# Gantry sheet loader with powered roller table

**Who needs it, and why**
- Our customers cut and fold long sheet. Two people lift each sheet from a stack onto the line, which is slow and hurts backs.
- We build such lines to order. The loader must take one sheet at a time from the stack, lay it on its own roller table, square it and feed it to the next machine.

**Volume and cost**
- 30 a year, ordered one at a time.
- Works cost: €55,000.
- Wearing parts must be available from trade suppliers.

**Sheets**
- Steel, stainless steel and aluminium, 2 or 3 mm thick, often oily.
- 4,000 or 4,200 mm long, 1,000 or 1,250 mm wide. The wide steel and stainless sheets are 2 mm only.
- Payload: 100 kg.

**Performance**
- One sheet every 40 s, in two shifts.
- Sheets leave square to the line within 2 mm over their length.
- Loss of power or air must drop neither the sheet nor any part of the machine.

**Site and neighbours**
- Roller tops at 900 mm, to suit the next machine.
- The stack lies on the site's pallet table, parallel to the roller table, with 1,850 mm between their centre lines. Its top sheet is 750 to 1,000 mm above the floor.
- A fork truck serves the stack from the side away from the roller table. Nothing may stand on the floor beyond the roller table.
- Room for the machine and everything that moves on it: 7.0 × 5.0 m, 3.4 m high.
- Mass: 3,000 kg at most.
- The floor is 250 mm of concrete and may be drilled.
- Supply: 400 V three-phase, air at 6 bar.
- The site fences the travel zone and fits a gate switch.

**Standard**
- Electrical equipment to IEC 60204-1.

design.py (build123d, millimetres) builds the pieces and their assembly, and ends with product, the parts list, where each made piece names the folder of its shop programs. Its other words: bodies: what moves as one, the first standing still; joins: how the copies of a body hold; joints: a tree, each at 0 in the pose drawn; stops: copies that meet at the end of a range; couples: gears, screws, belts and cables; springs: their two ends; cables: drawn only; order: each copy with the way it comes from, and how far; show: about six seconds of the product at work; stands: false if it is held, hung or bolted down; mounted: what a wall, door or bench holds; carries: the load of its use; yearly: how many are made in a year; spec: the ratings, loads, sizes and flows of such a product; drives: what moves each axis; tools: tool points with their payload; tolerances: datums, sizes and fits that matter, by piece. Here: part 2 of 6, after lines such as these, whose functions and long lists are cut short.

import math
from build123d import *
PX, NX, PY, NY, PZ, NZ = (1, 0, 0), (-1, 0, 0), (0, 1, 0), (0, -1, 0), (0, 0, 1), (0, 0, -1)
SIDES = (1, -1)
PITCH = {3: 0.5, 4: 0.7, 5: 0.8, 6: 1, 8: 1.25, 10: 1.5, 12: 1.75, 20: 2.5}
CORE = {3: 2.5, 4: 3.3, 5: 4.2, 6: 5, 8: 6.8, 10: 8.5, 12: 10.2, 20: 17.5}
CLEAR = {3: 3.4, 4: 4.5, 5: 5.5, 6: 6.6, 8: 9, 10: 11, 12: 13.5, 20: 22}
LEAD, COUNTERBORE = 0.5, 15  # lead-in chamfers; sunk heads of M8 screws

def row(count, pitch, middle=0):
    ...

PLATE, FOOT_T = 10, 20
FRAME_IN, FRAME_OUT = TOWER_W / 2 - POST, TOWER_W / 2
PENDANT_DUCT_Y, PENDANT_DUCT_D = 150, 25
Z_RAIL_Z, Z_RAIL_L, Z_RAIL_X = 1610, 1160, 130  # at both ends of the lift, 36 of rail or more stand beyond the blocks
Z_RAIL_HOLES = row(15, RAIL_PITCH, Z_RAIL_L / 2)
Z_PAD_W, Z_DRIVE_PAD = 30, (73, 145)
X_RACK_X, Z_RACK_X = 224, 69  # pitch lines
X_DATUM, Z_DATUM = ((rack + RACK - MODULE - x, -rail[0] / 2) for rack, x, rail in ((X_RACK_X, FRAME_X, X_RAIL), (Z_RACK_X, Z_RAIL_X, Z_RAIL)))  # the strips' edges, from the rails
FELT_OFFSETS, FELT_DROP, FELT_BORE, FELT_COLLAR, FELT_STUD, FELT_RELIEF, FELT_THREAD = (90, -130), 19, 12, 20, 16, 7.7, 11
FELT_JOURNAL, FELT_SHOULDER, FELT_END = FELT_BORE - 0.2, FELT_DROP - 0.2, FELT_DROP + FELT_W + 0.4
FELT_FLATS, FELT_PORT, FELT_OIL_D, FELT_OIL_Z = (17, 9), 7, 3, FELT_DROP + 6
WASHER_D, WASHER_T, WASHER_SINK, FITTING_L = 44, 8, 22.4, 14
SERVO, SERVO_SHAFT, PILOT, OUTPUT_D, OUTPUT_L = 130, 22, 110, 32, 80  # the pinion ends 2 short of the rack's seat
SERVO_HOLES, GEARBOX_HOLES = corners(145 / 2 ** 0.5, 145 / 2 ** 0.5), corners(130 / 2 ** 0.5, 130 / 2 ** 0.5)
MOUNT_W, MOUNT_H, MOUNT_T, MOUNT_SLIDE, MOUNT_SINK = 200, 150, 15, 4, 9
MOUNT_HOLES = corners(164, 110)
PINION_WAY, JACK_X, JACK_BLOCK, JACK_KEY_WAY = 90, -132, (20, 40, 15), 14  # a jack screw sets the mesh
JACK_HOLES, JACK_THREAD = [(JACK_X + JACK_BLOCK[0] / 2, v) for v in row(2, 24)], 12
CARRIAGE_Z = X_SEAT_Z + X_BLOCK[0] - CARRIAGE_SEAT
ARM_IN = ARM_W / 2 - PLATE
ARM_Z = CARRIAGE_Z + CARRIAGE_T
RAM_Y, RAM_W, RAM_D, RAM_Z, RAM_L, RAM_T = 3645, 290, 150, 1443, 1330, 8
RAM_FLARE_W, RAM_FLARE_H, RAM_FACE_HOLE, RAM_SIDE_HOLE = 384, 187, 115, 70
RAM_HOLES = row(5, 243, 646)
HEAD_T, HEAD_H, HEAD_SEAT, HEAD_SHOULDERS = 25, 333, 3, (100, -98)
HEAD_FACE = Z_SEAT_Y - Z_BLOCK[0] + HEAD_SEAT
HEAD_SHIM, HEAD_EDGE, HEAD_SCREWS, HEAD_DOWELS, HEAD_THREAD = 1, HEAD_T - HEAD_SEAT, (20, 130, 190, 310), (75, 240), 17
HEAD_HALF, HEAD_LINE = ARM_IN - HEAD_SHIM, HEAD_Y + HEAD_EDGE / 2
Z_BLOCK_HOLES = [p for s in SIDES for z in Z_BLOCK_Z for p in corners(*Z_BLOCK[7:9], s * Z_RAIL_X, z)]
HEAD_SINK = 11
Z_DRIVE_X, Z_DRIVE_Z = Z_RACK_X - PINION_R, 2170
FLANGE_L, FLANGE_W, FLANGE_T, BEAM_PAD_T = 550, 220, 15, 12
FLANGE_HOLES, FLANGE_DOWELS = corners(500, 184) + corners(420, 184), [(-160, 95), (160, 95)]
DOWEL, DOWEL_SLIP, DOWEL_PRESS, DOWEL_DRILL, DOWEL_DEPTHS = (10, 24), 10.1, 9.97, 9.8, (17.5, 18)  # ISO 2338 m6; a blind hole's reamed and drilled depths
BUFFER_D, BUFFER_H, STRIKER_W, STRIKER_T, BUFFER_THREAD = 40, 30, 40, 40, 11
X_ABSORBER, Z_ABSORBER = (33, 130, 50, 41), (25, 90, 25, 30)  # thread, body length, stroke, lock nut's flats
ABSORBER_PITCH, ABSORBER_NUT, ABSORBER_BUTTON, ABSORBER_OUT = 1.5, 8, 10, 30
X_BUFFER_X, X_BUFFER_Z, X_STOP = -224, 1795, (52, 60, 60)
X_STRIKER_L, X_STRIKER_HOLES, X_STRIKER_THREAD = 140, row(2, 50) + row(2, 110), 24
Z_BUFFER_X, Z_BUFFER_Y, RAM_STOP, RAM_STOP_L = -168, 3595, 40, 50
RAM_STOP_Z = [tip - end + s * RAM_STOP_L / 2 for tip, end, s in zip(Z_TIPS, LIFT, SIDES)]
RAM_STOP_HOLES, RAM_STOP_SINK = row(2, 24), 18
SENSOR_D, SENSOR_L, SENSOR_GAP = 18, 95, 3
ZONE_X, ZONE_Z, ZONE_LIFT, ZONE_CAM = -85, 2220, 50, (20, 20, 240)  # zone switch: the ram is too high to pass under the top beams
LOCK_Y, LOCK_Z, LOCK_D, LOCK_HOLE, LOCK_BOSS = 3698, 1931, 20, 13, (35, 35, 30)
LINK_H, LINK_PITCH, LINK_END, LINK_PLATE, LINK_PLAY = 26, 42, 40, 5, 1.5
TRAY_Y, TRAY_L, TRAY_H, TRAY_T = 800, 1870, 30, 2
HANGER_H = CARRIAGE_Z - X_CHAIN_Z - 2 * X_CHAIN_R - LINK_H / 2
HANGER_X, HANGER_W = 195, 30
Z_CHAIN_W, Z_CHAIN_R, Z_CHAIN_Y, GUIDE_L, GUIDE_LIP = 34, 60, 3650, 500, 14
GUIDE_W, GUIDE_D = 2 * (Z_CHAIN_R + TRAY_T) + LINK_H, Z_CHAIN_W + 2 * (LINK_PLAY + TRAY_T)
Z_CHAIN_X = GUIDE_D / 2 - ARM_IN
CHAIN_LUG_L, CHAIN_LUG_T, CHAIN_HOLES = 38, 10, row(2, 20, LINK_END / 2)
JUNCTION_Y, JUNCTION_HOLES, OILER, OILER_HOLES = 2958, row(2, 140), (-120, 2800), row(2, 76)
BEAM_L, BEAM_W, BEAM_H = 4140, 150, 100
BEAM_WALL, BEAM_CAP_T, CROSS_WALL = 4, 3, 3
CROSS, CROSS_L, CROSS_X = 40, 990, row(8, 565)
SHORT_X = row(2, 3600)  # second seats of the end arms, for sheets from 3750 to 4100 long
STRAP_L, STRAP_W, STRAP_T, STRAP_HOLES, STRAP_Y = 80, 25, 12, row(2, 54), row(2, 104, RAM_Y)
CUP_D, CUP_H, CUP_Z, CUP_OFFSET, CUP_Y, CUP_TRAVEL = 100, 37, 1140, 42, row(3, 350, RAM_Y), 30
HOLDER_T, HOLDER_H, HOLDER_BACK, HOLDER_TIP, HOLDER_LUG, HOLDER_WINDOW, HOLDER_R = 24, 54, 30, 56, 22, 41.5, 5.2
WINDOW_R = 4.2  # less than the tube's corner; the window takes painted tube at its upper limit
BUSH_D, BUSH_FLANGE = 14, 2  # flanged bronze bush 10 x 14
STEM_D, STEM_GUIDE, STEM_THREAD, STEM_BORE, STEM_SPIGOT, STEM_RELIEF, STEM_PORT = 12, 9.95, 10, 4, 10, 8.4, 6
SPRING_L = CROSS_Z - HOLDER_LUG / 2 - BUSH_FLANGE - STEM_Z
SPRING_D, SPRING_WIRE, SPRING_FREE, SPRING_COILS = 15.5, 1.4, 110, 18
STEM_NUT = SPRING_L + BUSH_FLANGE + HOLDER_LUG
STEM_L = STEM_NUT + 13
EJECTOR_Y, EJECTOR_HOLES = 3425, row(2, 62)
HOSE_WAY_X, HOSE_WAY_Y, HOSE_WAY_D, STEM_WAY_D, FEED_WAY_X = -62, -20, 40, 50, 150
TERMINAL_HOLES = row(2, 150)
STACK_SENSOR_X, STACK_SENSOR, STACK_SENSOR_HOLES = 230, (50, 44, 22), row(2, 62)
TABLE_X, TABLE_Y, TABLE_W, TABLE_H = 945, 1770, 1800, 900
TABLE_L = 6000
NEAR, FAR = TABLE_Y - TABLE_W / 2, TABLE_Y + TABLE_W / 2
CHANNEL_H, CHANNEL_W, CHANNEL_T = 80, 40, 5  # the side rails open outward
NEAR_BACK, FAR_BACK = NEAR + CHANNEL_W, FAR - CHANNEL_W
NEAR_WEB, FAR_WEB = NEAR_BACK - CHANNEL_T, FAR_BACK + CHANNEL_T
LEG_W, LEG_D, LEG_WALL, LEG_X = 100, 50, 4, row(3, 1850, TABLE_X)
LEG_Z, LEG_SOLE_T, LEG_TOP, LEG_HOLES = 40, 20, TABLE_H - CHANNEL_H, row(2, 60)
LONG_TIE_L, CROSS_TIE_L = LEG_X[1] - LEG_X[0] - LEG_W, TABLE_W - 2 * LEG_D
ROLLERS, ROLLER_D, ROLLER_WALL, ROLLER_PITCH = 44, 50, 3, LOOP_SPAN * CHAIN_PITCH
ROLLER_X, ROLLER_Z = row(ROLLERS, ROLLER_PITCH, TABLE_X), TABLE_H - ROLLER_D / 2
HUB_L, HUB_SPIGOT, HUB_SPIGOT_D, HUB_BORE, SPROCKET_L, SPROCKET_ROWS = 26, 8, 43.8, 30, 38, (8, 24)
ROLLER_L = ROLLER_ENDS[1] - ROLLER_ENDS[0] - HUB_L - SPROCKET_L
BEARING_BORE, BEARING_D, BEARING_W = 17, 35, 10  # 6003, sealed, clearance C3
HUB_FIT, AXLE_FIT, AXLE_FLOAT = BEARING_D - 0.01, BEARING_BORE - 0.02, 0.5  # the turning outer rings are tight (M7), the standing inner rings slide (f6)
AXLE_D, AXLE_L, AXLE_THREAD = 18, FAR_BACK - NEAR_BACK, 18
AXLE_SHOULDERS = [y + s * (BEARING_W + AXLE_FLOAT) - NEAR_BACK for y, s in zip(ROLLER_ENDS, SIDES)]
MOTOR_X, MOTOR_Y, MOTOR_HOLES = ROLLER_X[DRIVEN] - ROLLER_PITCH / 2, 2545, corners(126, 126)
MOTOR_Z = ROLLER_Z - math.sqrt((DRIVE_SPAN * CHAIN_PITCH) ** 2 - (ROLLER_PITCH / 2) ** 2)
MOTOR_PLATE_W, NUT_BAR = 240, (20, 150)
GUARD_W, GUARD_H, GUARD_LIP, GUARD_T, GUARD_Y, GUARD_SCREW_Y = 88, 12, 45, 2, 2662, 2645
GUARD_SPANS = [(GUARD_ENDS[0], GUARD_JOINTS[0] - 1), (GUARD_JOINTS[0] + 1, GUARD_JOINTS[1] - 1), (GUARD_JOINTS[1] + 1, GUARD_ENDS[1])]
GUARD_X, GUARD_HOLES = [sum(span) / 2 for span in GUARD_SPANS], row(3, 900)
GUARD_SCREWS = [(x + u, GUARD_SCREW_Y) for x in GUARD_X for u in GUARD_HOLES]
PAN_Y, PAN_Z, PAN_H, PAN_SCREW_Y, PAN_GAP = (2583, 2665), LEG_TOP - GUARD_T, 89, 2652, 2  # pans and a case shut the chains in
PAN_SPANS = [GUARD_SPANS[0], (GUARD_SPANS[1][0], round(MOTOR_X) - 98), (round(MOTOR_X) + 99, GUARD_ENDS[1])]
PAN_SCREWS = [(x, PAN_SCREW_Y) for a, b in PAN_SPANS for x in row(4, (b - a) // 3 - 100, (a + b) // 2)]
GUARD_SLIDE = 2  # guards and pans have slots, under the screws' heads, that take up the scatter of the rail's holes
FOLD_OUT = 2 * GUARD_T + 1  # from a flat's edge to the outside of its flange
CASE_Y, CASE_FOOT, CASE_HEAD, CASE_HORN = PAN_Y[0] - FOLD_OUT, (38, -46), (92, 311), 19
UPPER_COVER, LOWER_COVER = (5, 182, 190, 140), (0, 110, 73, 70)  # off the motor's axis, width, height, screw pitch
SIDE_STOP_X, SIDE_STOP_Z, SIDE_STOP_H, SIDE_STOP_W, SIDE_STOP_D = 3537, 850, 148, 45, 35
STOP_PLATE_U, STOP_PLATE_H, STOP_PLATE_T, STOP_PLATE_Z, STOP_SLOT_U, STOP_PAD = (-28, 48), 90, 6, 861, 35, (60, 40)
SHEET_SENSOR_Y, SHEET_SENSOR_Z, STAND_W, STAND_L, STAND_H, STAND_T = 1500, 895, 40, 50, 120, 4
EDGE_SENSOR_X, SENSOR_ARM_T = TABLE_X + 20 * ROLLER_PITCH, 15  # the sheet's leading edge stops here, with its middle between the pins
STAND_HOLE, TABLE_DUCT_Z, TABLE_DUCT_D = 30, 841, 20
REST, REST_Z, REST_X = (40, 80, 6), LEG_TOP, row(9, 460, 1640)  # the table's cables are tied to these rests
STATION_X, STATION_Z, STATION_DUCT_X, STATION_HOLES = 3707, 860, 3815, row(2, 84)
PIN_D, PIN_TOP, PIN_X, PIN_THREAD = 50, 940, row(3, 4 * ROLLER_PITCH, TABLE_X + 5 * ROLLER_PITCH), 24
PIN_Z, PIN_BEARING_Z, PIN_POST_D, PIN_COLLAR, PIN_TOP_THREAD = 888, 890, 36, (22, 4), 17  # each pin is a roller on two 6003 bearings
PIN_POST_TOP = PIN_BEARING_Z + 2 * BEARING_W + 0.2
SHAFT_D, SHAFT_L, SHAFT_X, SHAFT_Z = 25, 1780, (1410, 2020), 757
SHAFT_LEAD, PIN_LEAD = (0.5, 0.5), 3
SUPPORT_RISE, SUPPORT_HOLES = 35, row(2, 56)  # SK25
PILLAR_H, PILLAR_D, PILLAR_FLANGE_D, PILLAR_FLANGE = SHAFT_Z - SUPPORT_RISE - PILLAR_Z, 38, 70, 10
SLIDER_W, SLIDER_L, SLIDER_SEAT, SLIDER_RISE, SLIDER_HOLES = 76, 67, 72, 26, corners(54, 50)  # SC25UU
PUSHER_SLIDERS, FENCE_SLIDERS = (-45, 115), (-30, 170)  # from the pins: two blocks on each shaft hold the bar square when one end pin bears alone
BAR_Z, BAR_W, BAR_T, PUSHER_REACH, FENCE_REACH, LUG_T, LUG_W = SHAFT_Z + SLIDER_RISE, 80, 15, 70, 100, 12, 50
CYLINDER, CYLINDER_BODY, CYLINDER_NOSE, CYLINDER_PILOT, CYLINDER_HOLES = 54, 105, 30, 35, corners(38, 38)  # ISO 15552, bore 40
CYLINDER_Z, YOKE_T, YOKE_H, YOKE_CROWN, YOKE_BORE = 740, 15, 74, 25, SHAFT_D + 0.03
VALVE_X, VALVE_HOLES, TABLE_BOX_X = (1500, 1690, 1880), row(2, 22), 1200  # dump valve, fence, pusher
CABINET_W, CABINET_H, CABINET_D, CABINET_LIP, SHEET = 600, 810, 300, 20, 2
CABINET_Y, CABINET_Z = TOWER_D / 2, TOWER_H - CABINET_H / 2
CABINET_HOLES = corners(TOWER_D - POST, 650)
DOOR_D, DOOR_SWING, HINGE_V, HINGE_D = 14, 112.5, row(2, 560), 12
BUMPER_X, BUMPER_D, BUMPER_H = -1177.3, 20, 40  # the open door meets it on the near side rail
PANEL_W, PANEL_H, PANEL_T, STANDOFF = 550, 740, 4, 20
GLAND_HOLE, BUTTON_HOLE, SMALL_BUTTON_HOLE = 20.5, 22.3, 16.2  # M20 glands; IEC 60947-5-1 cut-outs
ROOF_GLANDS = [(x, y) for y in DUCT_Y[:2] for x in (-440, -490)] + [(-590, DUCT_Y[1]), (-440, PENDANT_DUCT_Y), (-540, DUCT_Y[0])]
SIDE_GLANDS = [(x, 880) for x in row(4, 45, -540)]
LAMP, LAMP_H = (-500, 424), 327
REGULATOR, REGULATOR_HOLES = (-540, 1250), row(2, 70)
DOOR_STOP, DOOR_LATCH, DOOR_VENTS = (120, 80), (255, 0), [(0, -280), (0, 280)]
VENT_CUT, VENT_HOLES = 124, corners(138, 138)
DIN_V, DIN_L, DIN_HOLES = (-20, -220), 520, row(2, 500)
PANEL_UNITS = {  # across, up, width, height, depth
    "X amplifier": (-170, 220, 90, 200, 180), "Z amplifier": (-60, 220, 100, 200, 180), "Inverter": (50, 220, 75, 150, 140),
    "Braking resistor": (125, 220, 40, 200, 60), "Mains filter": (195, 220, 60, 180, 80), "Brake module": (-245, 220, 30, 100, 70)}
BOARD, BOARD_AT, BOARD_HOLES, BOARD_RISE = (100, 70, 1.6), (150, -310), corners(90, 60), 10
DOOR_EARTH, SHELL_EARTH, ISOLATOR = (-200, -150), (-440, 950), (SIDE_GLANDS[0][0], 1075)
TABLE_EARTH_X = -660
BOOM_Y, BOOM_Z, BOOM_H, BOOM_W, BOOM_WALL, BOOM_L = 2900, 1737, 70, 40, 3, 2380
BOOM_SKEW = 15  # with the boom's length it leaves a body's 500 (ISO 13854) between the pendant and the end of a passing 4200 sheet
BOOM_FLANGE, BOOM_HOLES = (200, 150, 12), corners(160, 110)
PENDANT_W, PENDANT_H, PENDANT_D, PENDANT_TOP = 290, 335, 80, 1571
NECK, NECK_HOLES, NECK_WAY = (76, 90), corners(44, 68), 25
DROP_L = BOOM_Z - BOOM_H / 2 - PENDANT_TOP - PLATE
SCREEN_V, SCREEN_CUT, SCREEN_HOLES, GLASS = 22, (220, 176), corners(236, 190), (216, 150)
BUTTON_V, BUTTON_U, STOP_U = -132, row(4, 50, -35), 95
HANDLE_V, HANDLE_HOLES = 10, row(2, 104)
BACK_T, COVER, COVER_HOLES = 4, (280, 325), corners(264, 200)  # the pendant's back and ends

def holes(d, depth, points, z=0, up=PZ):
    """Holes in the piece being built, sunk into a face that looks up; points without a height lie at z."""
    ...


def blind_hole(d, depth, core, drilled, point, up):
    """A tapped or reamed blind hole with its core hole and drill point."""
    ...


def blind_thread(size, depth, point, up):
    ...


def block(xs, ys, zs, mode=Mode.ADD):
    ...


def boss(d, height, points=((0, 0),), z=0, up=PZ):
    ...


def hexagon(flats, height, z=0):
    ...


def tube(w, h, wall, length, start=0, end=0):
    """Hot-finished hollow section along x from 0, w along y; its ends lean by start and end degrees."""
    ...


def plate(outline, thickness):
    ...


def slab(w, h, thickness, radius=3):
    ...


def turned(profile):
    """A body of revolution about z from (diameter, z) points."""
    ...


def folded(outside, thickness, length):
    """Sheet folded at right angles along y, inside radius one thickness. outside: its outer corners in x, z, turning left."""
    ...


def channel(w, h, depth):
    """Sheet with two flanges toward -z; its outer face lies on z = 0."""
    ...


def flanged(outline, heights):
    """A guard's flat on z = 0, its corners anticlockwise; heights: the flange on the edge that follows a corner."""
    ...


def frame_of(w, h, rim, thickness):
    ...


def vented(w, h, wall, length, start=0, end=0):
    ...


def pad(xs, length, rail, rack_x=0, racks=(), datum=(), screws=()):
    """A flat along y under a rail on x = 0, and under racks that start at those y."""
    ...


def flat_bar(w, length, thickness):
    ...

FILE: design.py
def make_head_plate():
    """Milled as a loose plate: the block seats, sunk into the face on z = 0, and both edges. It is screwed to the blocks on the bench, set square in the arm, bolted and pinned."""
    drive = Z_DRIVE_Z - ARM_Z
    screws = [(x, z - ARM_Z) for x, z in Z_BLOCK_HOLES]
    with BuildPart() as head:
        block(row(2, 2 * HEAD_HALF), (0, HEAD_H), (0, HEAD_T))
        for x in HEAD_SHOULDERS:
            block((x, math.copysign(HEAD_HALF, x)), (0, HEAD_H), (0, HEAD_SEAT), Mode.SUBTRACT)
        holes(PINION_WAY, HEAD_T, [(Z_DRIVE_X, drive)], HEAD_T)
        holes(CLEAR[8], HEAD_T, screws, HEAD_T)
        holes(COUNTERBORE, HEAD_SINK, screws, HEAD_T)
        holes(10, HEAD_T, [(Z_DRIVE_X + u, drive + v) for u, v in MOUNT_HOLES + [(0, FELT_OFFSETS[1])]], HEAD_T)
        holes(SENSOR_D, HEAD_T, [(ZONE_X, ZONE_Z - ARM_Z)], HEAD_T)
        for u, v in JACK_HOLES:
            blind_thread(5, JACK_THREAD, (Z_DRIVE_X + u, drive + v, HEAD_T), PZ)
        for s in SIDES:
            for y in HEAD_SCREWS:
                blind_thread(10, HEAD_THREAD, (s * HEAD_HALF, y, HEAD_FACE - HEAD_LINE), (s, 0, 0))
            for y in HEAD_DOWELS:
                blind_hole(DOWEL_PRESS, DOWEL_DEPTHS[0], DOWEL_DRILL, DOWEL_DEPTHS[1], (s * HEAD_HALF, y, HEAD_FACE - HEAD_LINE), (s, 0, 0))
    return head.part


def make_head_shim():
    # Its thickness is picked to suit the welded arm's width
    with BuildPart() as shim:
        block(row(2, HEAD_EDGE), (0, HEAD_H), (0, HEAD_SHIM))
        holes(CLEAR[10], HEAD_SHIM, [(0, y) for y in HEAD_SCREWS + HEAD_DOWELS], HEAD_SHIM)
    return shim.part


def make_gearbox_plate():
    with BuildPart() as mount:
        add(slab(MOUNT_W, MOUNT_H, MOUNT_T, 6))
        holes(PILOT, MOUNT_T, [(0, 0)], MOUNT_T)  # H7 for the gearbox's pilot
        chamfer(mount.faces().sort_by(Axis.Z)[-1].inner_wires()[0].edges(), LEAD)
        holes(CLEAR[8], MOUNT_T, GEARBOX_HOLES, up=NZ)
        holes(COUNTERBORE, MOUNT_SINK, GEARBOX_HOLES, up=NZ)
        with BuildSketch():
            with Locations(MOUNT_HOLES):
                SlotCenterToCenter(MOUNT_SLIDE, CLEAR[10])
        extrude(amount=MOUNT_T, mode=Mode.SUBTRACT)
    return mount.part


def make_jack_block():
    with BuildPart() as jack:
        block((0, JACK_BLOCK[0]), row(2, JACK_BLOCK[1]), (0, JACK_BLOCK[2]))
        holes(6, JACK_BLOCK[0], [(0, 0, JACK_BLOCK[2] / 2)], up=NX)
        holes(CLEAR[5], JACK_BLOCK[2], [(u - JACK_X, v) for u, v in JACK_HOLES], JACK_BLOCK[2])
    return jack.part


def make_pinion_washer():
    return turned([(CLEAR[10], 0), (WASHER_D - 2 * LEAD, 0), (WASHER_D, LEAD), (WASHER_D, WASHER_T - 1), (WASHER_D - 2, WASHER_T), (WASHER_SINK, WASHER_T),
                   (CLEAR[10], WASHER_T - (WASHER_SINK - CLEAR[10]) / 2)])


def make_felt_axle():
    # Bored for oil, which leaves by the cross hole under the felt
    with BuildPart() as axle:
        add(turned([(CORE[5], -FELT_STUD), (8, -FELT_STUD), (10, 1 - FELT_STUD), (10, -2 * PITCH[10]), (FELT_RELIEF, -2 * PITCH[10]), (FELT_RELIEF, 0),
                    (FELT_COLLAR, 0), (FELT_COLLAR, FELT_SHOULDER), (FELT_JOURNAL, FELT_SHOULDER), (FELT_JOURNAL, FELT_END - LEAD),
                    (FELT_JOURNAL - 2 * LEAD, FELT_END), (CORE[5], FELT_END)]))
        holes(5, FELT_THREAD, [(0, 0)], FELT_END)
        holes(5, FELT_PORT, [(0, 0)], -FELT_STUD, NZ)
        holes(FELT_OIL_D, FELT_BORE, [(FELT_BORE / 2, 0, FELT_OIL_Z)], up=PX)
        for s in SIDES:
            block(row(2, FELT_COLLAR), (s * FELT_FLATS[0] / 2, s * FELT_COLLAR), (FELT_FLATS[1], FELT_DROP), Mode.SUBTRACT)  # spanner flats
    return axle.part


def make_x_striker():
    # Bolted under the carriage; its two ends meet the shock absorbers
    with BuildPart() as striker:
        block(row(2, STRIKER_W), row(2, X_STRIKER_L), (0, X_BUFFER_Z - STRIKER_W / 2 - CARRIAGE_Z))
        for y in X_STRIKER_HOLES:
            blind_thread(12, X_STRIKER_THREAD, (0, y, 0), PZ)
    return striker.part


def stop_post():
    block((0, ARM_IN + Z_BUFFER_X + BUFFER_D / 2 - 1), row(2, STRIKER_W), row(2, STRIKER_T))


def make_z_striker():
    with BuildPart() as post:
        stop_post()
        blind_thread(8, BUFFER_THREAD, (ARM_IN + Z_BUFFER_X, 0, -STRIKER_T / 2), NZ)
    return post.part


def make_absorber_post():
    with BuildPart() as post:
        stop_post()
        holes(Z_ABSORBER[0], STRIKER_T, [(ARM_IN + Z_BUFFER_X, 0)], STRIKER_T / 2)
    return post.part


def make_lock_boss():
    # Carries the service lock's thread close up to the ram
    with BuildPart() as post:
        block(row(2, LOCK_BOSS[0]), row(2, LOCK_BOSS[1]), (0, LOCK_BOSS[2]))
        holes(LOCK_D, LOCK_BOSS[2], [(0, 0)], up=NZ)
    return post.part


def make_chain_hanger():
    with BuildPart() as hanger:
        block(row(2, HANGER_W), (0, LINK_END), (0, HANGER_H))
        for y in CHAIN_HOLES:
            blind_thread(5, 12, (0, y, 0), NZ)
    return hanger.part


def make_chain_guide():
    # A lipped channel that keeps the standing loop of the ram's energy chain upright
    w = GUIDE_W / 2
    with BuildPart() as guide:
        add(folded([(GUIDE_LIP - w, GUIDE_D), (-w, GUIDE_D), (-w, 0), (w, 0), (w, GUIDE_D), (w - GUIDE_LIP, GUIDE_D)], TRAY_T, GUIDE_L))
        holes(CLEAR[5], TRAY_T, [(w, y - GUIDE_L / 2, GUIDE_D / 2) for y in CHAIN_HOLES], up=PX)
    return guide.part


def make_chain_lug():
    with BuildPart() as lug:
        block((0, CHAIN_LUG_L), row(2, LINK_END), (0, CHAIN_LUG_T))
        holes(CLEAR[5], CHAIN_LUG_T, [(-RAM_W / 2 - Z_CHAIN_X, y - LINK_END / 2) for y in CHAIN_HOLES], CHAIN_LUG_T)
    return lug.part


# ---- Ram

def make_ram_face():
    half = [(RAM_FLARE_W / 2, 0), (RAM_W / 2, RAM_FLARE_H), (RAM_W / 2, RAM_L)]
    with BuildPart() as face:
        add(plate(half + [(-x, y) for x, y in half[::-1]], RAM_T))
        holes(RAM_FACE_HOLE, RAM_T, [(0, y) for y in RAM_HOLES], RAM_T)
    return face.part


def make_ram_near_side():
    with BuildPart() as side:
        block(row(2, RAM_D - 2 * RAM_T), (0, RAM_L), (0, RAM_T))
        holes(RAM_SIDE_HOLE, RAM_T, [(0, y) for y in RAM_HOLES], RAM_T)
    return side.part


def make_ram_far_side():
    with BuildPart() as side:
        add(make_ram_near_side())
        holes(8, RAM_T, [(Z_BUFFER_Y - RAM_Y, z + v - RAM_Z) for z in RAM_STOP_Z for v in RAM_STOP_HOLES], RAM_T)
        holes(LOCK_HOLE, RAM_T, [(LOCK_Y - RAM_Y, LOCK_Z - RAM_Z)], RAM_T)  # takes the service lock's pin; placed from the ground rail seats
    return side.part


def make_ram_cap():
    return slab(RAM_W - 2 * RAM_T, RAM_D - 2 * RAM_T, RAM_T)


def make_ram_foot():
    with BuildPart() as foot:
        add(slab(FLANGE_L, FLANGE_W, FLANGE_T, 6))
        holes(CLEAR[12], FLANGE_T, FLANGE_HOLES, FLANGE_T)
        holes(DOWEL_SLIP, FLANGE_T, FLANGE_DOWELS, FLANGE_T)
    return foot.part


def make_z_rail_pad():
    return pad(row(2, Z_PAD_W), Z_RAIL_L, Z_RAIL_HOLES)


def make_z_drive_pad():
    # The welded ram is stress-relieved and straightened to 0.2; then both pads are ground in one set-up
    return pad([x - Z_RAIL_X for x in Z_DRIVE_PAD], Z_RAIL_L, Z_RAIL_HOLES, Z_RACK_X - Z_RAIL_X, [0], Z_DATUM)


def make_zone_cam():
    return flat_bar(*ZONE_CAM)


def make_ram_stop():
    with BuildPart() as stop:
        block(row(2, RAM_STOP), row(2, RAM_STOP_L), (0, RAM_STOP))
        with Locations([(0, y, RAM_STOP) for y in RAM_STOP_HOLES]):
            CounterSinkHole(CLEAR[8] / 2, RAM_STOP_SINK / 2, counter_sink_angle=90)
    return stop.part


# ---- Suction beam

def make_suction_beam():
    mid = BEAM_L / 2
    with BuildPart() as beam:
        add(tube(BEAM_W, BEAM_H, BEAM_WALL, BEAM_L))
        stems = [mid + x + CUP_OFFSET for x in CROSS_X + SHORT_X]
        holes(STEM_WAY_D, BEAM_WALL, [(x, 6) for x in stems], -BEAM_H / 2, NZ)  # the middle stems rise into these
        holes(STEM_WAY_D, BEAM_WALL, [(x, BEAM_W / 2, 0) for x in stems], up=PY)  # their hoses are pushed in through these
        holes(4, BEAM_WALL, [(mid + STACK_SENSOR_X + u, BEAM_W / 2, 0) for u in STACK_SENSOR_HOLES], up=PY)
        holes(HOSE_WAY_D, BEAM_WALL, [(mid + x + HOSE_WAY_X, HOSE_WAY_Y) for x in CROSS_X], -BEAM_H / 2, NZ)
        holes(STEM_WAY_D, BEAM_WALL, [(mid + s * FEED_WAY_X, BEAM_W / 2, 0) for s in SIDES], up=PY)
        holes(4, BEAM_WALL, [(mid + u, BEAM_W / 2, -34) for u in TERMINAL_HOLES], up=PY)
    return beam.part


def make_suction_beam_cap():
    return slab(BEAM_W, BEAM_H, BEAM_CAP_T, 1.5 * BEAM_WALL)


def make_beam_flange():
    with BuildPart() as flange:
        add(slab(FLANGE_L, FLANGE_W, BEAM_PAD_T, 6))
        holes(12, BEAM_PAD_T, FLANGE_HOLES, BEAM_PAD_T)
        holes(DOWEL_PRESS, BEAM_PAD_T, FLANGE_DOWELS, BEAM_PAD_T)
    return flange.part


def make_clamp_pad():
    with BuildPart() as seat:
        block(row(2, STRAP_L), row(2, STRAP_W), (0, PLATE))
        holes(8, PLATE, [(x, 0) for x in STRAP_HOLES], PLATE)
    return seat.part


def make_clamp_strap():
    with BuildPart() as strap:
        add(slab(STRAP_L, STRAP_W, STRAP_T))
        holes(CLEAR[8], STRAP_T, [(x, 0) for x in STRAP_HOLES], STRAP_T)
    return strap.part


def make_cross_arm():
    with BuildPart() as arm:
        add(tube(CROSS, CROSS, CROSS_WALL, CROSS_L))
        holes(3, CROSS_WALL, [(CROSS_L / 2 + EJECTOR_Y - RAM_Y + u, 0) for u in EJECTOR_HOLES], CROSS / 2)
    return arm.part


def make_cup_holder():
    """Slides on the cross arm, which runs along z; the stem runs along y."""
    half = [(-HOLDER_BACK, HOLDER_H / 2), (HOLDER_H / 2, HOLDER_H / 2), (HOLDER_H / 2, HOLDER_LUG / 2), (HOLDER_TIP, HOLDER_LUG / 2)]
    with BuildPart() as holder:
        with BuildSketch() as outline:
            Polygon(*[(x, -y) for x, y in half], *half[::-1], align=None)
            fillet(outline.vertices(), HOLDER_R)
            with Locations(((CROSS - HOLDER_WINDOW) / 2,) * 2):  # it hangs on the tube's top, and the screw draws it against one side
                RectangleRounded(HOLDER_WINDOW, HOLDER_WINDOW, WINDOW_R, mode=Mode.SUBTRACT)
        extrude(amount=HOLDER_T / 2, both=True)
        holes(BUSH_D, HOLDER_LUG, [(CUP_OFFSET, HOLDER_LUG / 2, 0)], up=PY)
        holes(6, HOLDER_BACK, [(-HOLDER_BACK, 0, 0)], up=NX)
    return holder.part


def make_cup_stem():
    """Hollow, for the vacuum. M10 x 1 at both ends; the shoulder ends the spring's travel."""
    shoulder = SPRING_L - CUP_TRAVEL
    with BuildPart() as stem:
        add(turned([(STEM_BORE, -STEM_SPIGOT), (STEM_RELIEF, -STEM_SPIGOT), (STEM_THREAD, 0.8 - STEM_SPIGOT), (STEM_THREAD, -2), (STEM_RELIEF, -2),
                    (STEM_RELIEF, 0), (STEM_D, 0), (STEM_D, shoulder), (STEM_GUIDE, shoulder), (STEM_GUIDE, STEM_NUT - 2), (STEM_RELIEF, STEM_NUT - 2),
                    (STEM_RELIEF, STEM_NUT), (STEM_THREAD, STEM_NUT), (STEM_THREAD, STEM_L - 0.8), (STEM_RELIEF, STEM_L), (STEM_BORE, STEM_L)]))
        blind_thread(5, STEM_PORT, (0, 0, STEM_L), PZ)
    return stem.part


def make_cup_spring():
    return ring(SPRING_D, SPRING_D - 2 * SPRING_WIRE, SPRING_L)


# ---- Roller table

def make_leg():
    return tube(LEG_W, LEG_D, LEG_WALL, LEG_TOP - PLATE - LEG_Z - LEG_SOLE_T)


def make_leg_sole():
    with BuildPart() as sole:
        add(slab(LEG_W, LEG_D, LEG_SOLE_T, 1.5 * LEG_WALL))
        holes(20, LEG_SOLE_T, [(0, 0)], LEG_SOLE_T)
    return sole.part


def make_leg_cap():
    with BuildPart() as cap:
        add(slab(LEG_W, LEG_D, PLATE, 1.5 * LEG_WALL))
        holes(8, PLATE, [(x, 0) for x in LEG_HOLES], PLATE)
    return cap.part


def make_long_tie():
    return vented(LEG_D, LEG_W, LEG_WALL, LONG_TIE_L)


def slide_tie():
    start = LEG_X[1] + LEG_W / 2
    with BuildPart() as tie:
        add(tube(LEG_D, LEG_W, LEG_WALL, LONG_TIE_L))
        holes(CLEAR[12], LEG_WALL, [(x - start, 0) for x in SHAFT_X], LEG_W / 2)
        holes(24, LEG_WALL, [(x - start, 0) for x in SHAFT_X], -LEG_W / 2, NZ)  # let screw and driver in
    return tie.part


def make_pillar_tie():
    with BuildPart() as tie:
        add(slide_tie())
        for (off, _, _, pitch), s in zip((UPPER_COVER, LOWER_COVER), SIDES):
            holes(4, LEG_WALL, [(x - LEG_X[1] - LEG_W / 2, 0) for x in row(2, pitch, MOTOR_X + off)], s * LEG_W / 2, (0, 0, s))
    return tie.part


def make_valve_tie():
    with BuildPart() as tie:
        add(slide_tie())
        holes(4, LEG_WALL, [(x + u - LEG_X[1] - LEG_W / 2, LEG_D / 2, -13) for x in VALVE_X for u in VALVE_HOLES], up=PY)
        holes(4, LEG_WALL, [(TABLE_BOX_X + u - LEG_X[1] - LEG_W / 2, LEG_D / 2, 0) for u in JUNCTION_HOLES], up=PY)
    return tie.part


def make_cross_tie():
    return vented(LEG_W, LEG_D, LEG_WALL, CROSS_TIE_L)


def side_rail():
    """A channel along x, its back on y = 0 and its underside on z = 0."""
    legs = [(x + u - TABLE_X, CHANNEL_W - LEG_D / 2) for x in LEG_X for u in LEG_HOLES]
    with BuildPart() as rail:
        block(row(2, TABLE_L), (0, CHANNEL_W), (0, CHANNEL_H))
        block(row(2, TABLE_L), (CHANNEL_T, CHANNEL_W), (CHANNEL_T, CHANNEL_H - CHANNEL_T), Mode.SUBTRACT)
        holes(CLEAR[8], CHANNEL_T, [(x - TABLE_X, 0, ROLLER_Z - LEG_TOP) for x in ROLLER_X], up=NY)
        holes(CLEAR[8], CHANNEL_T, legs, up=NZ)
        holes(15, CHANNEL_T, legs, CHANNEL_H)  # let screw and driver in
    return rail.part


def make_near_side_rail():
    with BuildPart() as rail:
        add(side_rail())
        holes(TABLE_DUCT_D, CHANNEL_T, [(TABLE_X - x, 0, TABLE_DUCT_Z - LEG_TOP) for x, _ in SIDE_GLANDS], up=NY)  # cable ways
        holes(5, CHANNEL_T, [(TABLE_X - x, 0, TABLE_DUCT_Z - LEG_TOP) for x in (BUMPER_X, TABLE_EARTH_X)], up=NY)  # door bumper and earth point
        holes(CLEAR[5], CHANNEL_T, [(TABLE_X - SIDE_STOP_X, 0, STOP_PLATE_Z - LEG_TOP)], up=NY)
    return rail.part


def make_far_side_rail():
    with BuildPart() as rail:
        add(side_rail())
        holes(5, CHANNEL_T, [(x - TABLE_X, y - FAR_BACK) for x, y in GUARD_SCREWS], CHANNEL_H)
        holes(5, CHANNEL_T, [(x - TABLE_X, y - FAR_BACK) for x, y in PAN_SCREWS], up=NZ)
        holes(5, CHANNEL_T, [(STATION_X + u - TABLE_X, 0, STATION_Z - LEG_TOP) for u in STATION_HOLES], up=NY)
        holes(TABLE_DUCT_D, CHANNEL_T, [(STATION_DUCT_X - TABLE_X, 0, TABLE_DUCT_Z - LEG_TOP)], up=NY)
    return rail.part


def make_cable_rest():
    with BuildPart() as rest:
        block(row(2, REST[0]), (0, REST[1]), (0, REST[2]))
    return rest.part


def make_roller_tube():
    return ring(ROLLER_D, ROLLER_D - 2 * ROLLER_WALL, ROLLER_L)


def make_roller_hub():
    """The seat is M7 for a 6003 bearing, well away from the weld."""
    seat, end = HUB_FIT, HUB_L + HUB_SPIGOT
    return turned([(seat + 1, 0), (ROLLER_D - 2, 0), (ROLLER_D, 1), (ROLLER_D, HUB_L), (HUB_SPIGOT_D, HUB_L), (HUB_SPIGOT_D, end - 1),
                   (HUB_SPIGOT_D - 2, end), (HUB_BORE, end), (HUB_BORE, BEARING_W), (seat, BEARING_W), (seat, 0.5)])


def make_roller_axle():
    """Bright bar. The bearings slide onto its ends, and the roller floats between its shoulders."""
    # It is too long for the lathe: the seats are ground, and the rings' chamfers are the lead-in
    seat, (near, far) = AXLE_FIT, AXLE_SHOULDERS
    with BuildPart() as axle:
        add(turned([(0, 0), (seat, 0), (seat, near), (AXLE_D, near), (AXLE_D, far), (seat, far), (seat, AXLE_L), (0, AXLE_L)]))
        blind_thread(8, AXLE_THREAD, (0, 0, 0), NZ)
        blind_thread(8, AXLE_THREAD, (0, 0, AXLE_L), PZ)
    return axle.part


def top_guard(k):
    """Its lip comes down between the rollers and laps the pan's, which leaves an even gap of 2 round each roller."""
    a, b = GUARD_SPANS[k]
    with BuildPart() as guard:
        add(folded([(GUARD_W, -GUARD_LIP), (GUARD_W, 0), (0, 0), (0, -GUARD_H)], GUARD_T, b - a))
        with BuildSketch(Plane.YZ.offset(GUARD_W - GUARD_T)):
            with Locations([(x - GUARD_X[k], ROLLER_Z - TABLE_H - GUARD_H - GUARD_LIP / 2) for x in ROLLER_X if a < x < b]):
                SlotCenterToCenter(GUARD_LIP, ROLLER_D + 2 * PAN_GAP, rotation=90)
        extrude(amount=GUARD_T, mode=Mode.SUBTRACT)
        with BuildSketch():
            with Locations([(GUARD_Y - GUARD_SCREW_Y, y) for y in GUARD_HOLES]):
                SlotCenterToCenter(GUARD_SLIDE, CLEAR[5], rotation=90)
        extrude(amount=-GUARD_T, mode=Mode.SUBTRACT)
    return guard.part


def make_left_guard():
    return top_guard(0)


def make_chain_guard():
    return top_guard(1)


def make_right_guard():
    return top_guard(2)


def chain_pan(k, end=None):
    """Screwed under the far side rail; its lip rises between the rollers to the guard. end: the edge that closes the table's end."""
    (a, b), (inner, outer), axle = PAN_SPANS[k], PAN_Y, ROLLER_Z - PAN_Z
    with BuildPart() as pan:
        add(flanged([(a, inner), (b, inner), (b, outer), (a, outer)], {0: PAN_H, **({end: PAN_H} if end else {})}))
        with BuildSketch(Plane.XZ.offset(1 - inner)):
            with Locations([(x, axle + PAN_H / 2) for x in ROLLER_X if a < x < b]):
                SlotCenterToCenter(PAN_H, ROLLER_D + 2 * PAN_GAP, rotation=90)
        extrude(amount=FOLD_OUT, mode=Mode.SUBTRACT)
        block(row(2, LEG_W + 2 * PAN_GAP, LEG_X[k]), (FAR - LEG_D - 10, FAR), (0, GUARD_T), Mode.SUBTRACT)
        with BuildSketch():
            with Locations(PAN_SCREWS):
                SlotCenterToCenter(GUARD_SLIDE, CLEAR[5])
        extrude(amount=GUARD_T, mode=Mode.SUBTRACT)
    return pan.part


def make_left_pan():
    return chain_pan(0, 3)


def make_middle_pan():
    return chain_pan(1)


def make_right_pan():
    return chain_pan(2, 1)


def make_drive_guard():
    """Shuts in the two drive chains; its tongue rises between their rollers."""
    tongue, axle = (ROLLER_PITCH - ROLLER_D) / 2 - PAN_GAP, ROLLER_Z - MOTOR_Z
    half = [CASE_FOOT, CASE_HEAD, (CASE_HEAD[0], axle - CASE_HORN), (tongue, axle - CASE_HORN), (tongue, PAN_Z + PAN_H - MOTOR_Z)]
    with BuildPart() as case:
        add(flanged(half + [(-x, y) for x, y in half[::-1]], dict.fromkeys((0, 8, 9), FAR - LEG_D - CASE_Y)))
        holes(62, GUARD_T, [(0, 0)], up=NZ)  # passes the motor's sprocket
        holes(ROLLER_D + 2 * PAN_GAP, GUARD_T, [(x, axle) for x in row(2, ROLLER_PITCH)], up=NZ)
    return case.part


def drive_cover(w, h, pitch):
    with BuildPart() as cover:
        add(folded([(0, h), (0, 0), (LEG_D - 10, 0)], GUARD_T, w))
        holes(CLEAR[4], GUARD_T, [(LEG_D / 2, y) for y in row(2, pitch)], up=NZ)
    return cover.part


def make_upper_drive_cover():
    return drive_cover(*UPPER_COVER[1:])


def make_lower_drive_cover():
    return drive_cover(*LOWER_COVER[1:])

def make_motor_plate():
    # The gearmotor slides down in the slots to tension both drive chains
    with BuildPart() as mount:
        with BuildSketch():
            with Locations((0, 15)):
                RectangleRounded(MOTOR_PLATE_W, 210, 6)
            Circle(35, mode=Mode.SUBTRACT)
            with Locations(MOTOR_HOLES):
                SlotCenterToCenter(12, 10, rotation=90, mode=Mode.SUBTRACT)
        extrude(amount=PLATE)
    return mount.part


def make_nut_bar():
    # Takes two of the gearmotor's screws behind the slots, so that no spanner is needed there
    with BuildPart() as bar:
        block(row(2, NUT_BAR[0]), row(2, NUT_BAR[1]), (0, PLATE))
        holes(8, PLATE, [(0, v) for _, v in MOTOR_HOLES[:2]], PLATE)
    return bar.part


def make_motor_cheek():
    return slab(FAR - LEG_D - MOTOR_Y - PLATE, 80, PLATE, 1)


def make_sensor_stand():
    with BuildPart() as stand:
        add(folded([(STAND_L, 0), (0, 0), (0, -STAND_H)], STAND_T, STAND_W))
        holes(SENSOR_D, STAND_T, [(STAND_HOLE, 0)])
    return stand.part


def make_sensor_arm():
    # Reaches from the near side rail under the sheet's path
    reach = SHEET_SENSOR_Y - NEAR_BACK
    with BuildPart() as arm:
        block(row(2, STAND_W), (0, reach + STAND_HOLE), (0, SENSOR_ARM_T))
        holes(SENSOR_D, SENSOR_ARM_T, [(0, reach)], SENSOR_ARM_T)
    return arm.part


def make_side_stop():
    with BuildPart() as stop:
        with BuildSketch():
            RectangleRounded(SIDE_STOP_H, SIDE_STOP_W, 18)
        extrude(amount=SIDE_STOP_D)
    return stop.part


def make_side_stop_pad():
    # Fills the channel behind the side stop's plate
    depth = NEAR_WEB - NEAR
    with BuildPart() as seat:
        block(row(2, STOP_PAD[0], STOP_SLOT_U / 2), row(2, STOP_PAD[1]), (0, depth))
        holes(CLEAR[5], depth, [(0, 0)], depth)
        blind_thread(5, 10, (STOP_SLOT_U, 0, depth), PZ)
    return seat.part


def make_side_stop_plate():
    with BuildPart() as base:
        with BuildSketch():
            with Locations((sum(STOP_PLATE_U) / 2, 0)):
                RectangleRounded(STOP_PLATE_U[1] - STOP_PLATE_U[0], STOP_PLATE_H, 3)
            with Locations((STOP_SLOT_U + 10, 0)):
                SlotCenterToCenter(20, 6, mode=Mode.SUBTRACT)
        extrude(amount=STOP_PLATE_T)
        holes(5, STOP_PLATE_T, [(0, 0)], STOP_PLATE_T)
    return base.part


def make_shaft_pillar():
    half = [(0, 0), (PILLAR_FLANGE_D - 2, 0), (PILLAR_FLANGE_D, 1), (PILLAR_FLANGE_D, PILLAR_FLANGE), (PILLAR_D, PILLAR_FLANGE)]
    with BuildPart() as pillar:
        add(turned(half + [(d, PILLAR_H - z) for d, z in half[::-1]]))
        blind_thread(12, PIN_THREAD, (0, 0, 0), NZ)
        holes(6, PILLAR_FLANGE, [(x, 0) for x in SUPPORT_HOLES], PILLAR_H)
    return pillar.part


def make_pin_post():
    seat, top = PIN_BEARING_Z - BAR_Z - BAR_T, PIN_POST_TOP - BAR_Z - BAR_T
    collar, neck = PIN_COLLAR[0], seat - PIN_COLLAR[1]
    with BuildPart() as post:
        add(turned([(0, 0), (PIN_POST_D - 2, 0), (PIN_POST_D, 1), (PIN_POST_D, neck), (collar, neck), (collar, seat), (AXLE_FIT, seat),
                    (AXLE_FIT, top - LEAD), (AXLE_FIT - 2 * LEAD, top), (0, top)]))
        blind_thread(12, PIN_THREAD, (0, 0, 0), NZ)
        blind_thread(10, PIN_TOP_THREAD, (0, 0, top), PZ)
    return post.part


def make_alignment_pin():
    """A guide roller: it turns with the sheet's edge, so the sheet is fed with the pins shut."""
    top, shoulder = PIN_TOP - PIN_Z, PIN_BEARING_Z + 2 * BEARING_W - PIN_Z
    return turned([(HUB_FIT + 2 * LEAD, 0), (PIN_D - 2, 0), (PIN_D, 1), (PIN_D, top - PIN_LEAD), (PIN_D - 2 * PIN_LEAD, top), (HUB_BORE, top),
                   (HUB_BORE, shoulder), (HUB_FIT, shoulder), (HUB_FIT, LEAD)])


def make_guide_shaft():
    tip, lead = SHAFT_D - 2 * SHAFT_LEAD[0], SHAFT_LEAD[1]
    return turned([(0, 0), (tip, 0), (SHAFT_D, lead), (SHAFT_D, SHAFT_L - lead), (tip, SHAFT_L), (0, SHAFT_L)])


def make_cylinder_yoke():
    """Bridges the two guide shafts and carries a cylinder, whose axis is the origin."""
    shafts, rise = [x - PIN_X[1] for x in SHAFT_X], SHAFT_Z - CYLINDER_Z
    with BuildPart() as yoke:
        with Locations((sum(shafts) / 2, rise + YOKE_CROWN - YOKE_H / 2)):
            add(slab(shafts[1] - shafts[0] + 2 * YOKE_CROWN, YOKE_H, YOKE_T, 5))
        holes(YOKE_BORE, YOKE_T, [(x, rise) for x in shafts], YOKE_T)
        holes(CYLINDER_PILOT + 0.5, YOKE_T, [(0, 0)], YOKE_T)
        holes(CLEAR[6], YOKE_T, CYLINDER_HOLES, YOKE_T)
        holes(8, YOKE_CROWN, [(x, rise + YOKE_CROWN, YOKE_T / 2) for x in shafts], up=PY)
    return yoke.part


def pin_bar(reach, sliders):
    """Carries three pins on four ball bushes; a tongue reaches to the end of the cylinder's rod."""
    middle = PIN_X[1]
    with BuildPart() as bar:
        with BuildSketch() as outline:
            Rectangle(PIN_X[2] - PIN_X[0] + BAR_W, BAR_W)
            with Locations((0, reach / 2)):
                Rectangle(SLIDER_W, abs(reach))
            with Locations([(x - middle, sum(sliders) / 2) for x in SHAFT_X]):
                Rectangle(SLIDER_W, sliders[1] - sliders[0] + SLIDER_SEAT)
            fillet(outline.vertices(), 8)
        extrude(amount=BAR_T)
        holes(CLEAR[12], BAR_T, [(x - middle, 0) for x in PIN_X], BAR_T)
        holes(CLEAR[8], BAR_T, [(x + u - middle, y + v) for x in SHAFT_X for y in sliders for u, v in SLIDER_HOLES], BAR_T)
    return bar.part


def make_pusher_bar():
    return pin_bar(-PUSHER_REACH, PUSHER_SLIDERS)


def make_fence_bar():
    return pin_bar(FENCE_REACH, FENCE_SLIDERS)


def make_rod_lug():
    with BuildPart() as lug:
        block(row(2, LUG_W), (BAR_Z - CYLINDER_Z, -20), (0, LUG_T))
        holes(CLEAR[12], LUG_T, [(0, 0)], LUG_T)
    return lug.part


# ---- Cabinet and pendant; x is across, y up and z toward the operator

def make_cabinet_shell():
    w = CABINET_W / 2
    with BuildPart() as shell:
        add(folded([(-w, CABINET_D), (-w, 0), (w, 0), (w, CABINET_D)], SHEET, CABINET_H - 2 * SHEET))
        holes(CLEAR[6], SHEET, CABINET_HOLES, SHEET)
        for d, points in ((GLAND_HOLE, SIDE_GLANDS), (BUTTON_HOLE, [ISOLATOR]), (CLEAR[6], [SHELL_EARTH])):
            holes(d, SHEET, [(-w, z - CABINET_Z, -FRAME_OUT - x) for x, z in points], up=NX)
        holes(CLEAR[5], SHEET, [(-w, REGULATOR[1] - CABINET_Z, -FRAME_OUT - REGULATOR[0] + u) for u in REGULATOR_HOLES], up=NX)
    return shell.part


def make_cabinet_floor():
    return slab(CABINET_D, CABINET_W, SHEET, 2 * SHEET)


def make_cabinet_roof():
    with BuildPart() as roof:
        add(make_cabinet_floor())
        holes(GLAND_HOLE, SHEET, [(x + FRAME_OUT + CABINET_D / 2, y - CABINET_Y) for x, y in ROOF_GLANDS + [LAMP]], SHEET)
    return roof.part


def make_cabinet_frame():
    """One on the shell and one on the door: the two faces of the seal."""
    return frame_of(CABINET_W, CABINET_H, CABINET_LIP, SHEET)


def make_door_end():
    return slab(CABINET_W, DOOR_D, SHEET, 2 * SHEET)


def make_cabinet_door():
    with BuildPart() as door:
        add(channel(CABINET_W, CABINET_H - 2 * SHEET, DOOR_D))
        holes(BUTTON_HOLE, SHEET, [DOOR_STOP, DOOR_LATCH])
        holes(CLEAR[6], SHEET, [DOOR_EARTH])
        for u, v in DOOR_VENTS:
            block(row(2, VENT_CUT, u), row(2, VENT_CUT, v), (0, -SHEET), Mode.SUBTRACT)
            holes(CLEAR[4], SHEET, [(u + a, v + b) for a, b in VENT_HOLES])
    return door.part


def make_mounting_panel():
    with BuildPart() as panel:
        add(slab(PANEL_W, PANEL_H, PANEL_T))
        holes(CLEAR[6], PANEL_T, CABINET_HOLES, PANEL_T)
        holes(4, PANEL_T, [(u, y) for u, v, _, h, _ in PANEL_UNITS.values() for y in row(2, h + 16, v)], PANEL_T)
        holes(4, PANEL_T, [(u, v) for v in DIN_V for u in DIN_HOLES], PANEL_T)
        holes(3, PANEL_T, [(BOARD_AT[0] + u, BOARD_AT[1] + v) for u, v in BOARD_HOLES], PANEL_T)
    return panel.part


def make_relay_board():
    """Three fused relays work the pin valves: open both, shut the pusher, set the fence."""
    with BuildPart() as board:
        add(slab(*BOARD))
        holes(3.2, BOARD[2], BOARD_HOLES, BOARD[2])
    return board.part


def make_boom_flange():
    with BuildPart() as flange:
        add(slab(*BOOM_FLANGE, 6))
        holes(CLEAR[8], BOOM_FLANGE[2], BOOM_HOLES, up=NZ)
        holes(PENDANT_DUCT_D + 8, BOOM_FLANGE[2], [(0, 0)], up=NZ)  # clears the grommet's lip
    return flange.part


def make_boom():
    return tube(BOOM_H, BOOM_W, BOOM_WALL, BOOM_L, BOOM_SKEW)


def make_boom_drop():
    return tube(BOOM_H, BOOM_W, BOOM_WALL, DROP_L)


def make_elbow_cheek():
    with BuildPart() as cheek:
        with BuildSketch():
            Circle(BOOM_H)
            Rectangle(BOOM_H, BOOM_H, align=Align.MIN, mode=Mode.INTERSECT)
        extrude(amount=BOOM_WALL)
    return cheek.part


def make_elbow_back():
    with BuildPart() as back:
        with BuildSketch():
            Circle(BOOM_H)
            Circle(BOOM_H - BOOM_WALL, mode=Mode.SUBTRACT)
            Rectangle(BOOM_H, BOOM_H, align=Align.MIN, mode=Mode.INTERSECT)
        extrude(amount=BOOM_W / 2 - BOOM_WALL, both=True)
    return back.part


def make_pendant_neck():
    with BuildPart() as neck:
        add(slab(*NECK, PLATE, 6))
        holes(6, PLATE, NECK_HOLES, PLATE)
        holes(NECK_WAY, PLATE, [(0, 0)], PLATE)
    return neck.part


def make_pendant_case():
    with BuildPart() as case:
        add(channel(PENDANT_W, PENDANT_H - 2 * BACK_T, PENDANT_D))
        block(row(2, SCREEN_CUT[0]), row(2, SCREEN_CUT[1], SCREEN_V), (0, -SHEET), Mode.SUBTRACT)
        holes(CLEAR[4], SHEET, [(u, SCREEN_V + v) for u, v in SCREEN_HOLES])
        holes(SMALL_BUTTON_HOLE, SHEET, [(u, BUTTON_V) for u in BUTTON_U])
        holes(BUTTON_HOLE, SHEET, [(STOP_U, BUTTON_V)])
        holes(CLEAR[5], SHEET, [(-PENDANT_W / 2, HANDLE_V + v, -PENDANT_D / 2) for v in HANDLE_HOLES], up=NX)
    return case.part


def make_pendant_floor():
    return slab(PENDANT_D, PENDANT_W, BACK_T, 2 * SHEET)


def make_pendant_roof():
    with BuildPart() as roof:
        add(make_pendant_floor())
        holes(CLEAR[6], BACK_T, NECK_HOLES, BACK_T)
        holes(NECK_WAY, BACK_T, [(0, 0)], BACK_T)
    return roof.part


def make_pendant_frame():
    with BuildPart() as back:
        add(slab(PENDANT_W, PENDANT_H, BACK_T, 2 * SHEET))
        add(slab(PENDANT_W - 42, PENDANT_H - 24, BACK_T, 6), mode=Mode.SUBTRACT)
        holes(4, BACK_T, COVER_HOLES, BACK_T)
    return back.part


def make_pendant_cover():
    with BuildPart() as cover:
        add(slab(*COVER, SHEET, 6))
        holes(CLEAR[4], SHEET, COVER_HOLES, SHEET)
    return cover.part


# ---- Standard parts

def ring(outside, bore, height):
    with BuildPart() as part:
        boss(outside, height)
        holes(bore, height, [(0, 0)], height)
    return part.part


def socket_screw(profile, key, top, depth):
    with BuildPart() as screw:
        add(turned(profile))
        with BuildSketch(Plane.XY.offset(top)):
            RegularPolygon(key / 2, 6, major_radius=False)
        extrude(amount=-depth, mode=Mode.SUBTRACT)
    return screw.part


def make_cap_screw(d, length):  # ISO 4762
    head, key = {3: (5.5, 2.5), 4: (7, 3), 5: (8.5, 4), 6: (10, 5), 8: (13, 6), 10: (16, 8), 12: (18, 10)}[d]
    return socket_screw([(0, -length), (d, -length), (d, 0), (head, 0), (head, d), (0, d)], key, d, 0.55 * d)


def make_button_screw(d, length):  # ISO 7380
    head, key = {5: (9.5, 3), 8: (14, 5)}[d]
    crown = [(head, 0), (head, 0.08 * d), (0.9 * head, 0.22 * d), (0.42 * head, 0.55 * d), (0, 0.55 * d)]
    return socket_screw([(0, -length), (d, -length), (d, 0), *crown], key, 0.55 * d, 0.3 * d)


def make_sunk_screw(d, length):  # ISO 10642
    return socket_screw([(0, -length), (d, -length), (d, -0.62 * d), (2.24 * d, 0), (0, 0)], {8: 5, 10: 6}[d], 0, 0.44 * d)


def make_set_screw(d, length):  # ISO 4026
    return socket_screw([(0, -length), (d - 1.2, -length), (d, 0.6 - length), (d, 0), (0, 0)], d / 2, 0, d / 2)


def make_nut(d, flats, height):
    with BuildPart() as nut:
        hexagon(flats, height)
        holes(d, height, [(0, 0)], height)
    return nut.part


def make_bearing_outer():
    """With its balls and seals."""
    return turned([(23.2, 0), (BEARING_D - 0.6, 0), (BEARING_D, 0.3), (BEARING_D, BEARING_W - 0.3), (BEARING_D - 0.6, BEARING_W), (23.2, BEARING_W)])


def make_bearing_inner():
    bore, mouth = BEARING_BORE, BEARING_BORE + 0.6
    return turned([(mouth, 0), (22.8, 0), (22.8, BEARING_W), (mouth, BEARING_W), (bore, BEARING_W - 0.3), (bore, 0.3)])


def make_dowel(d, length):
    return turned([(0, 0), (d - 2, 0), (d, 1), (d, length - 1), (d - 2, length), (0, length)])


def make_anchor():
    # A bonded anchor goes 170 into the concrete; only what stands above the floor is drawn
    return turned([(0, 0), (20, 0), (20, 43), (16, 45), (0, 45)])


def make_standoff(d, flats, height):
    with BuildPart() as pillar:
        hexagon(flats, height)
        boss(d, 1.5 * d, up=NZ)
        holes(d, 0.7 * height, [(0, 0)], height)
    return pillar.part


def make_key(w, h, length):  # DIN 6885 B
    with BuildPart() as key:
        block((0, h), row(2, w), row(2, length))
    return key.part


def make_buffer():
    return turned([(0, -9), (8, -9), (8, 0), (BUFFER_D, 0), (BUFFER_D, BUFFER_H - 3), (BUFFER_D - 6, BUFFER_H), (0, BUFFER_H)])


def make_absorber(size):
    """The threaded body; its front face, on z = 0, is the solid stop."""
    d, length, stroke, _ = size
    return turned([(0, -length), (d - 2, -length), (d, 1 - length), (d, 0), (10, 0), (10, -stroke - 10), (0, -stroke - 10)])


def make_plunger(size):
    # Drawn right out, where the axis's range ends; its stroke lies beyond that range
    d, _, stroke, _ = size
    tip = stroke + ABSORBER_BUTTON
    return turned([(0, -10), (10, -10), (10, stroke), (d - 6, stroke), (d - 6, tip - 1), (d - 8, tip), (0, tip)])


def make_door_bumper():
    return turned([(0, -6), (5, -6), (5, 0), (BUMPER_D, 0), (BUMPER_D, BUMPER_H - 2), (BUMPER_D - 4, BUMPER_H), (0, BUMPER_H)])


def make_levelling_foot():
    with BuildPart() as foot:
        add(turned([(0, 0), (56, 0), (56, 5), (30, 14), (20, 14), (20, 100), (0, 100)]))
        hexagon(22, 8, 14)
    return foot.part


def make_tube_plug():
    with BuildPart() as plug:
        add(slab(CROSS, CROSS, 5, 1.5 * CROSS_WALL))
        with Locations((0, 0, -15)):
            add(slab(CROSS - 2 * CROSS_WALL, CROSS - 2 * CROSS_WALL, 15, 2))
            add(slab(CROSS - 12, CROSS - 12, 15, 1), mode=Mode.SUBTRACT)
    return plug.part
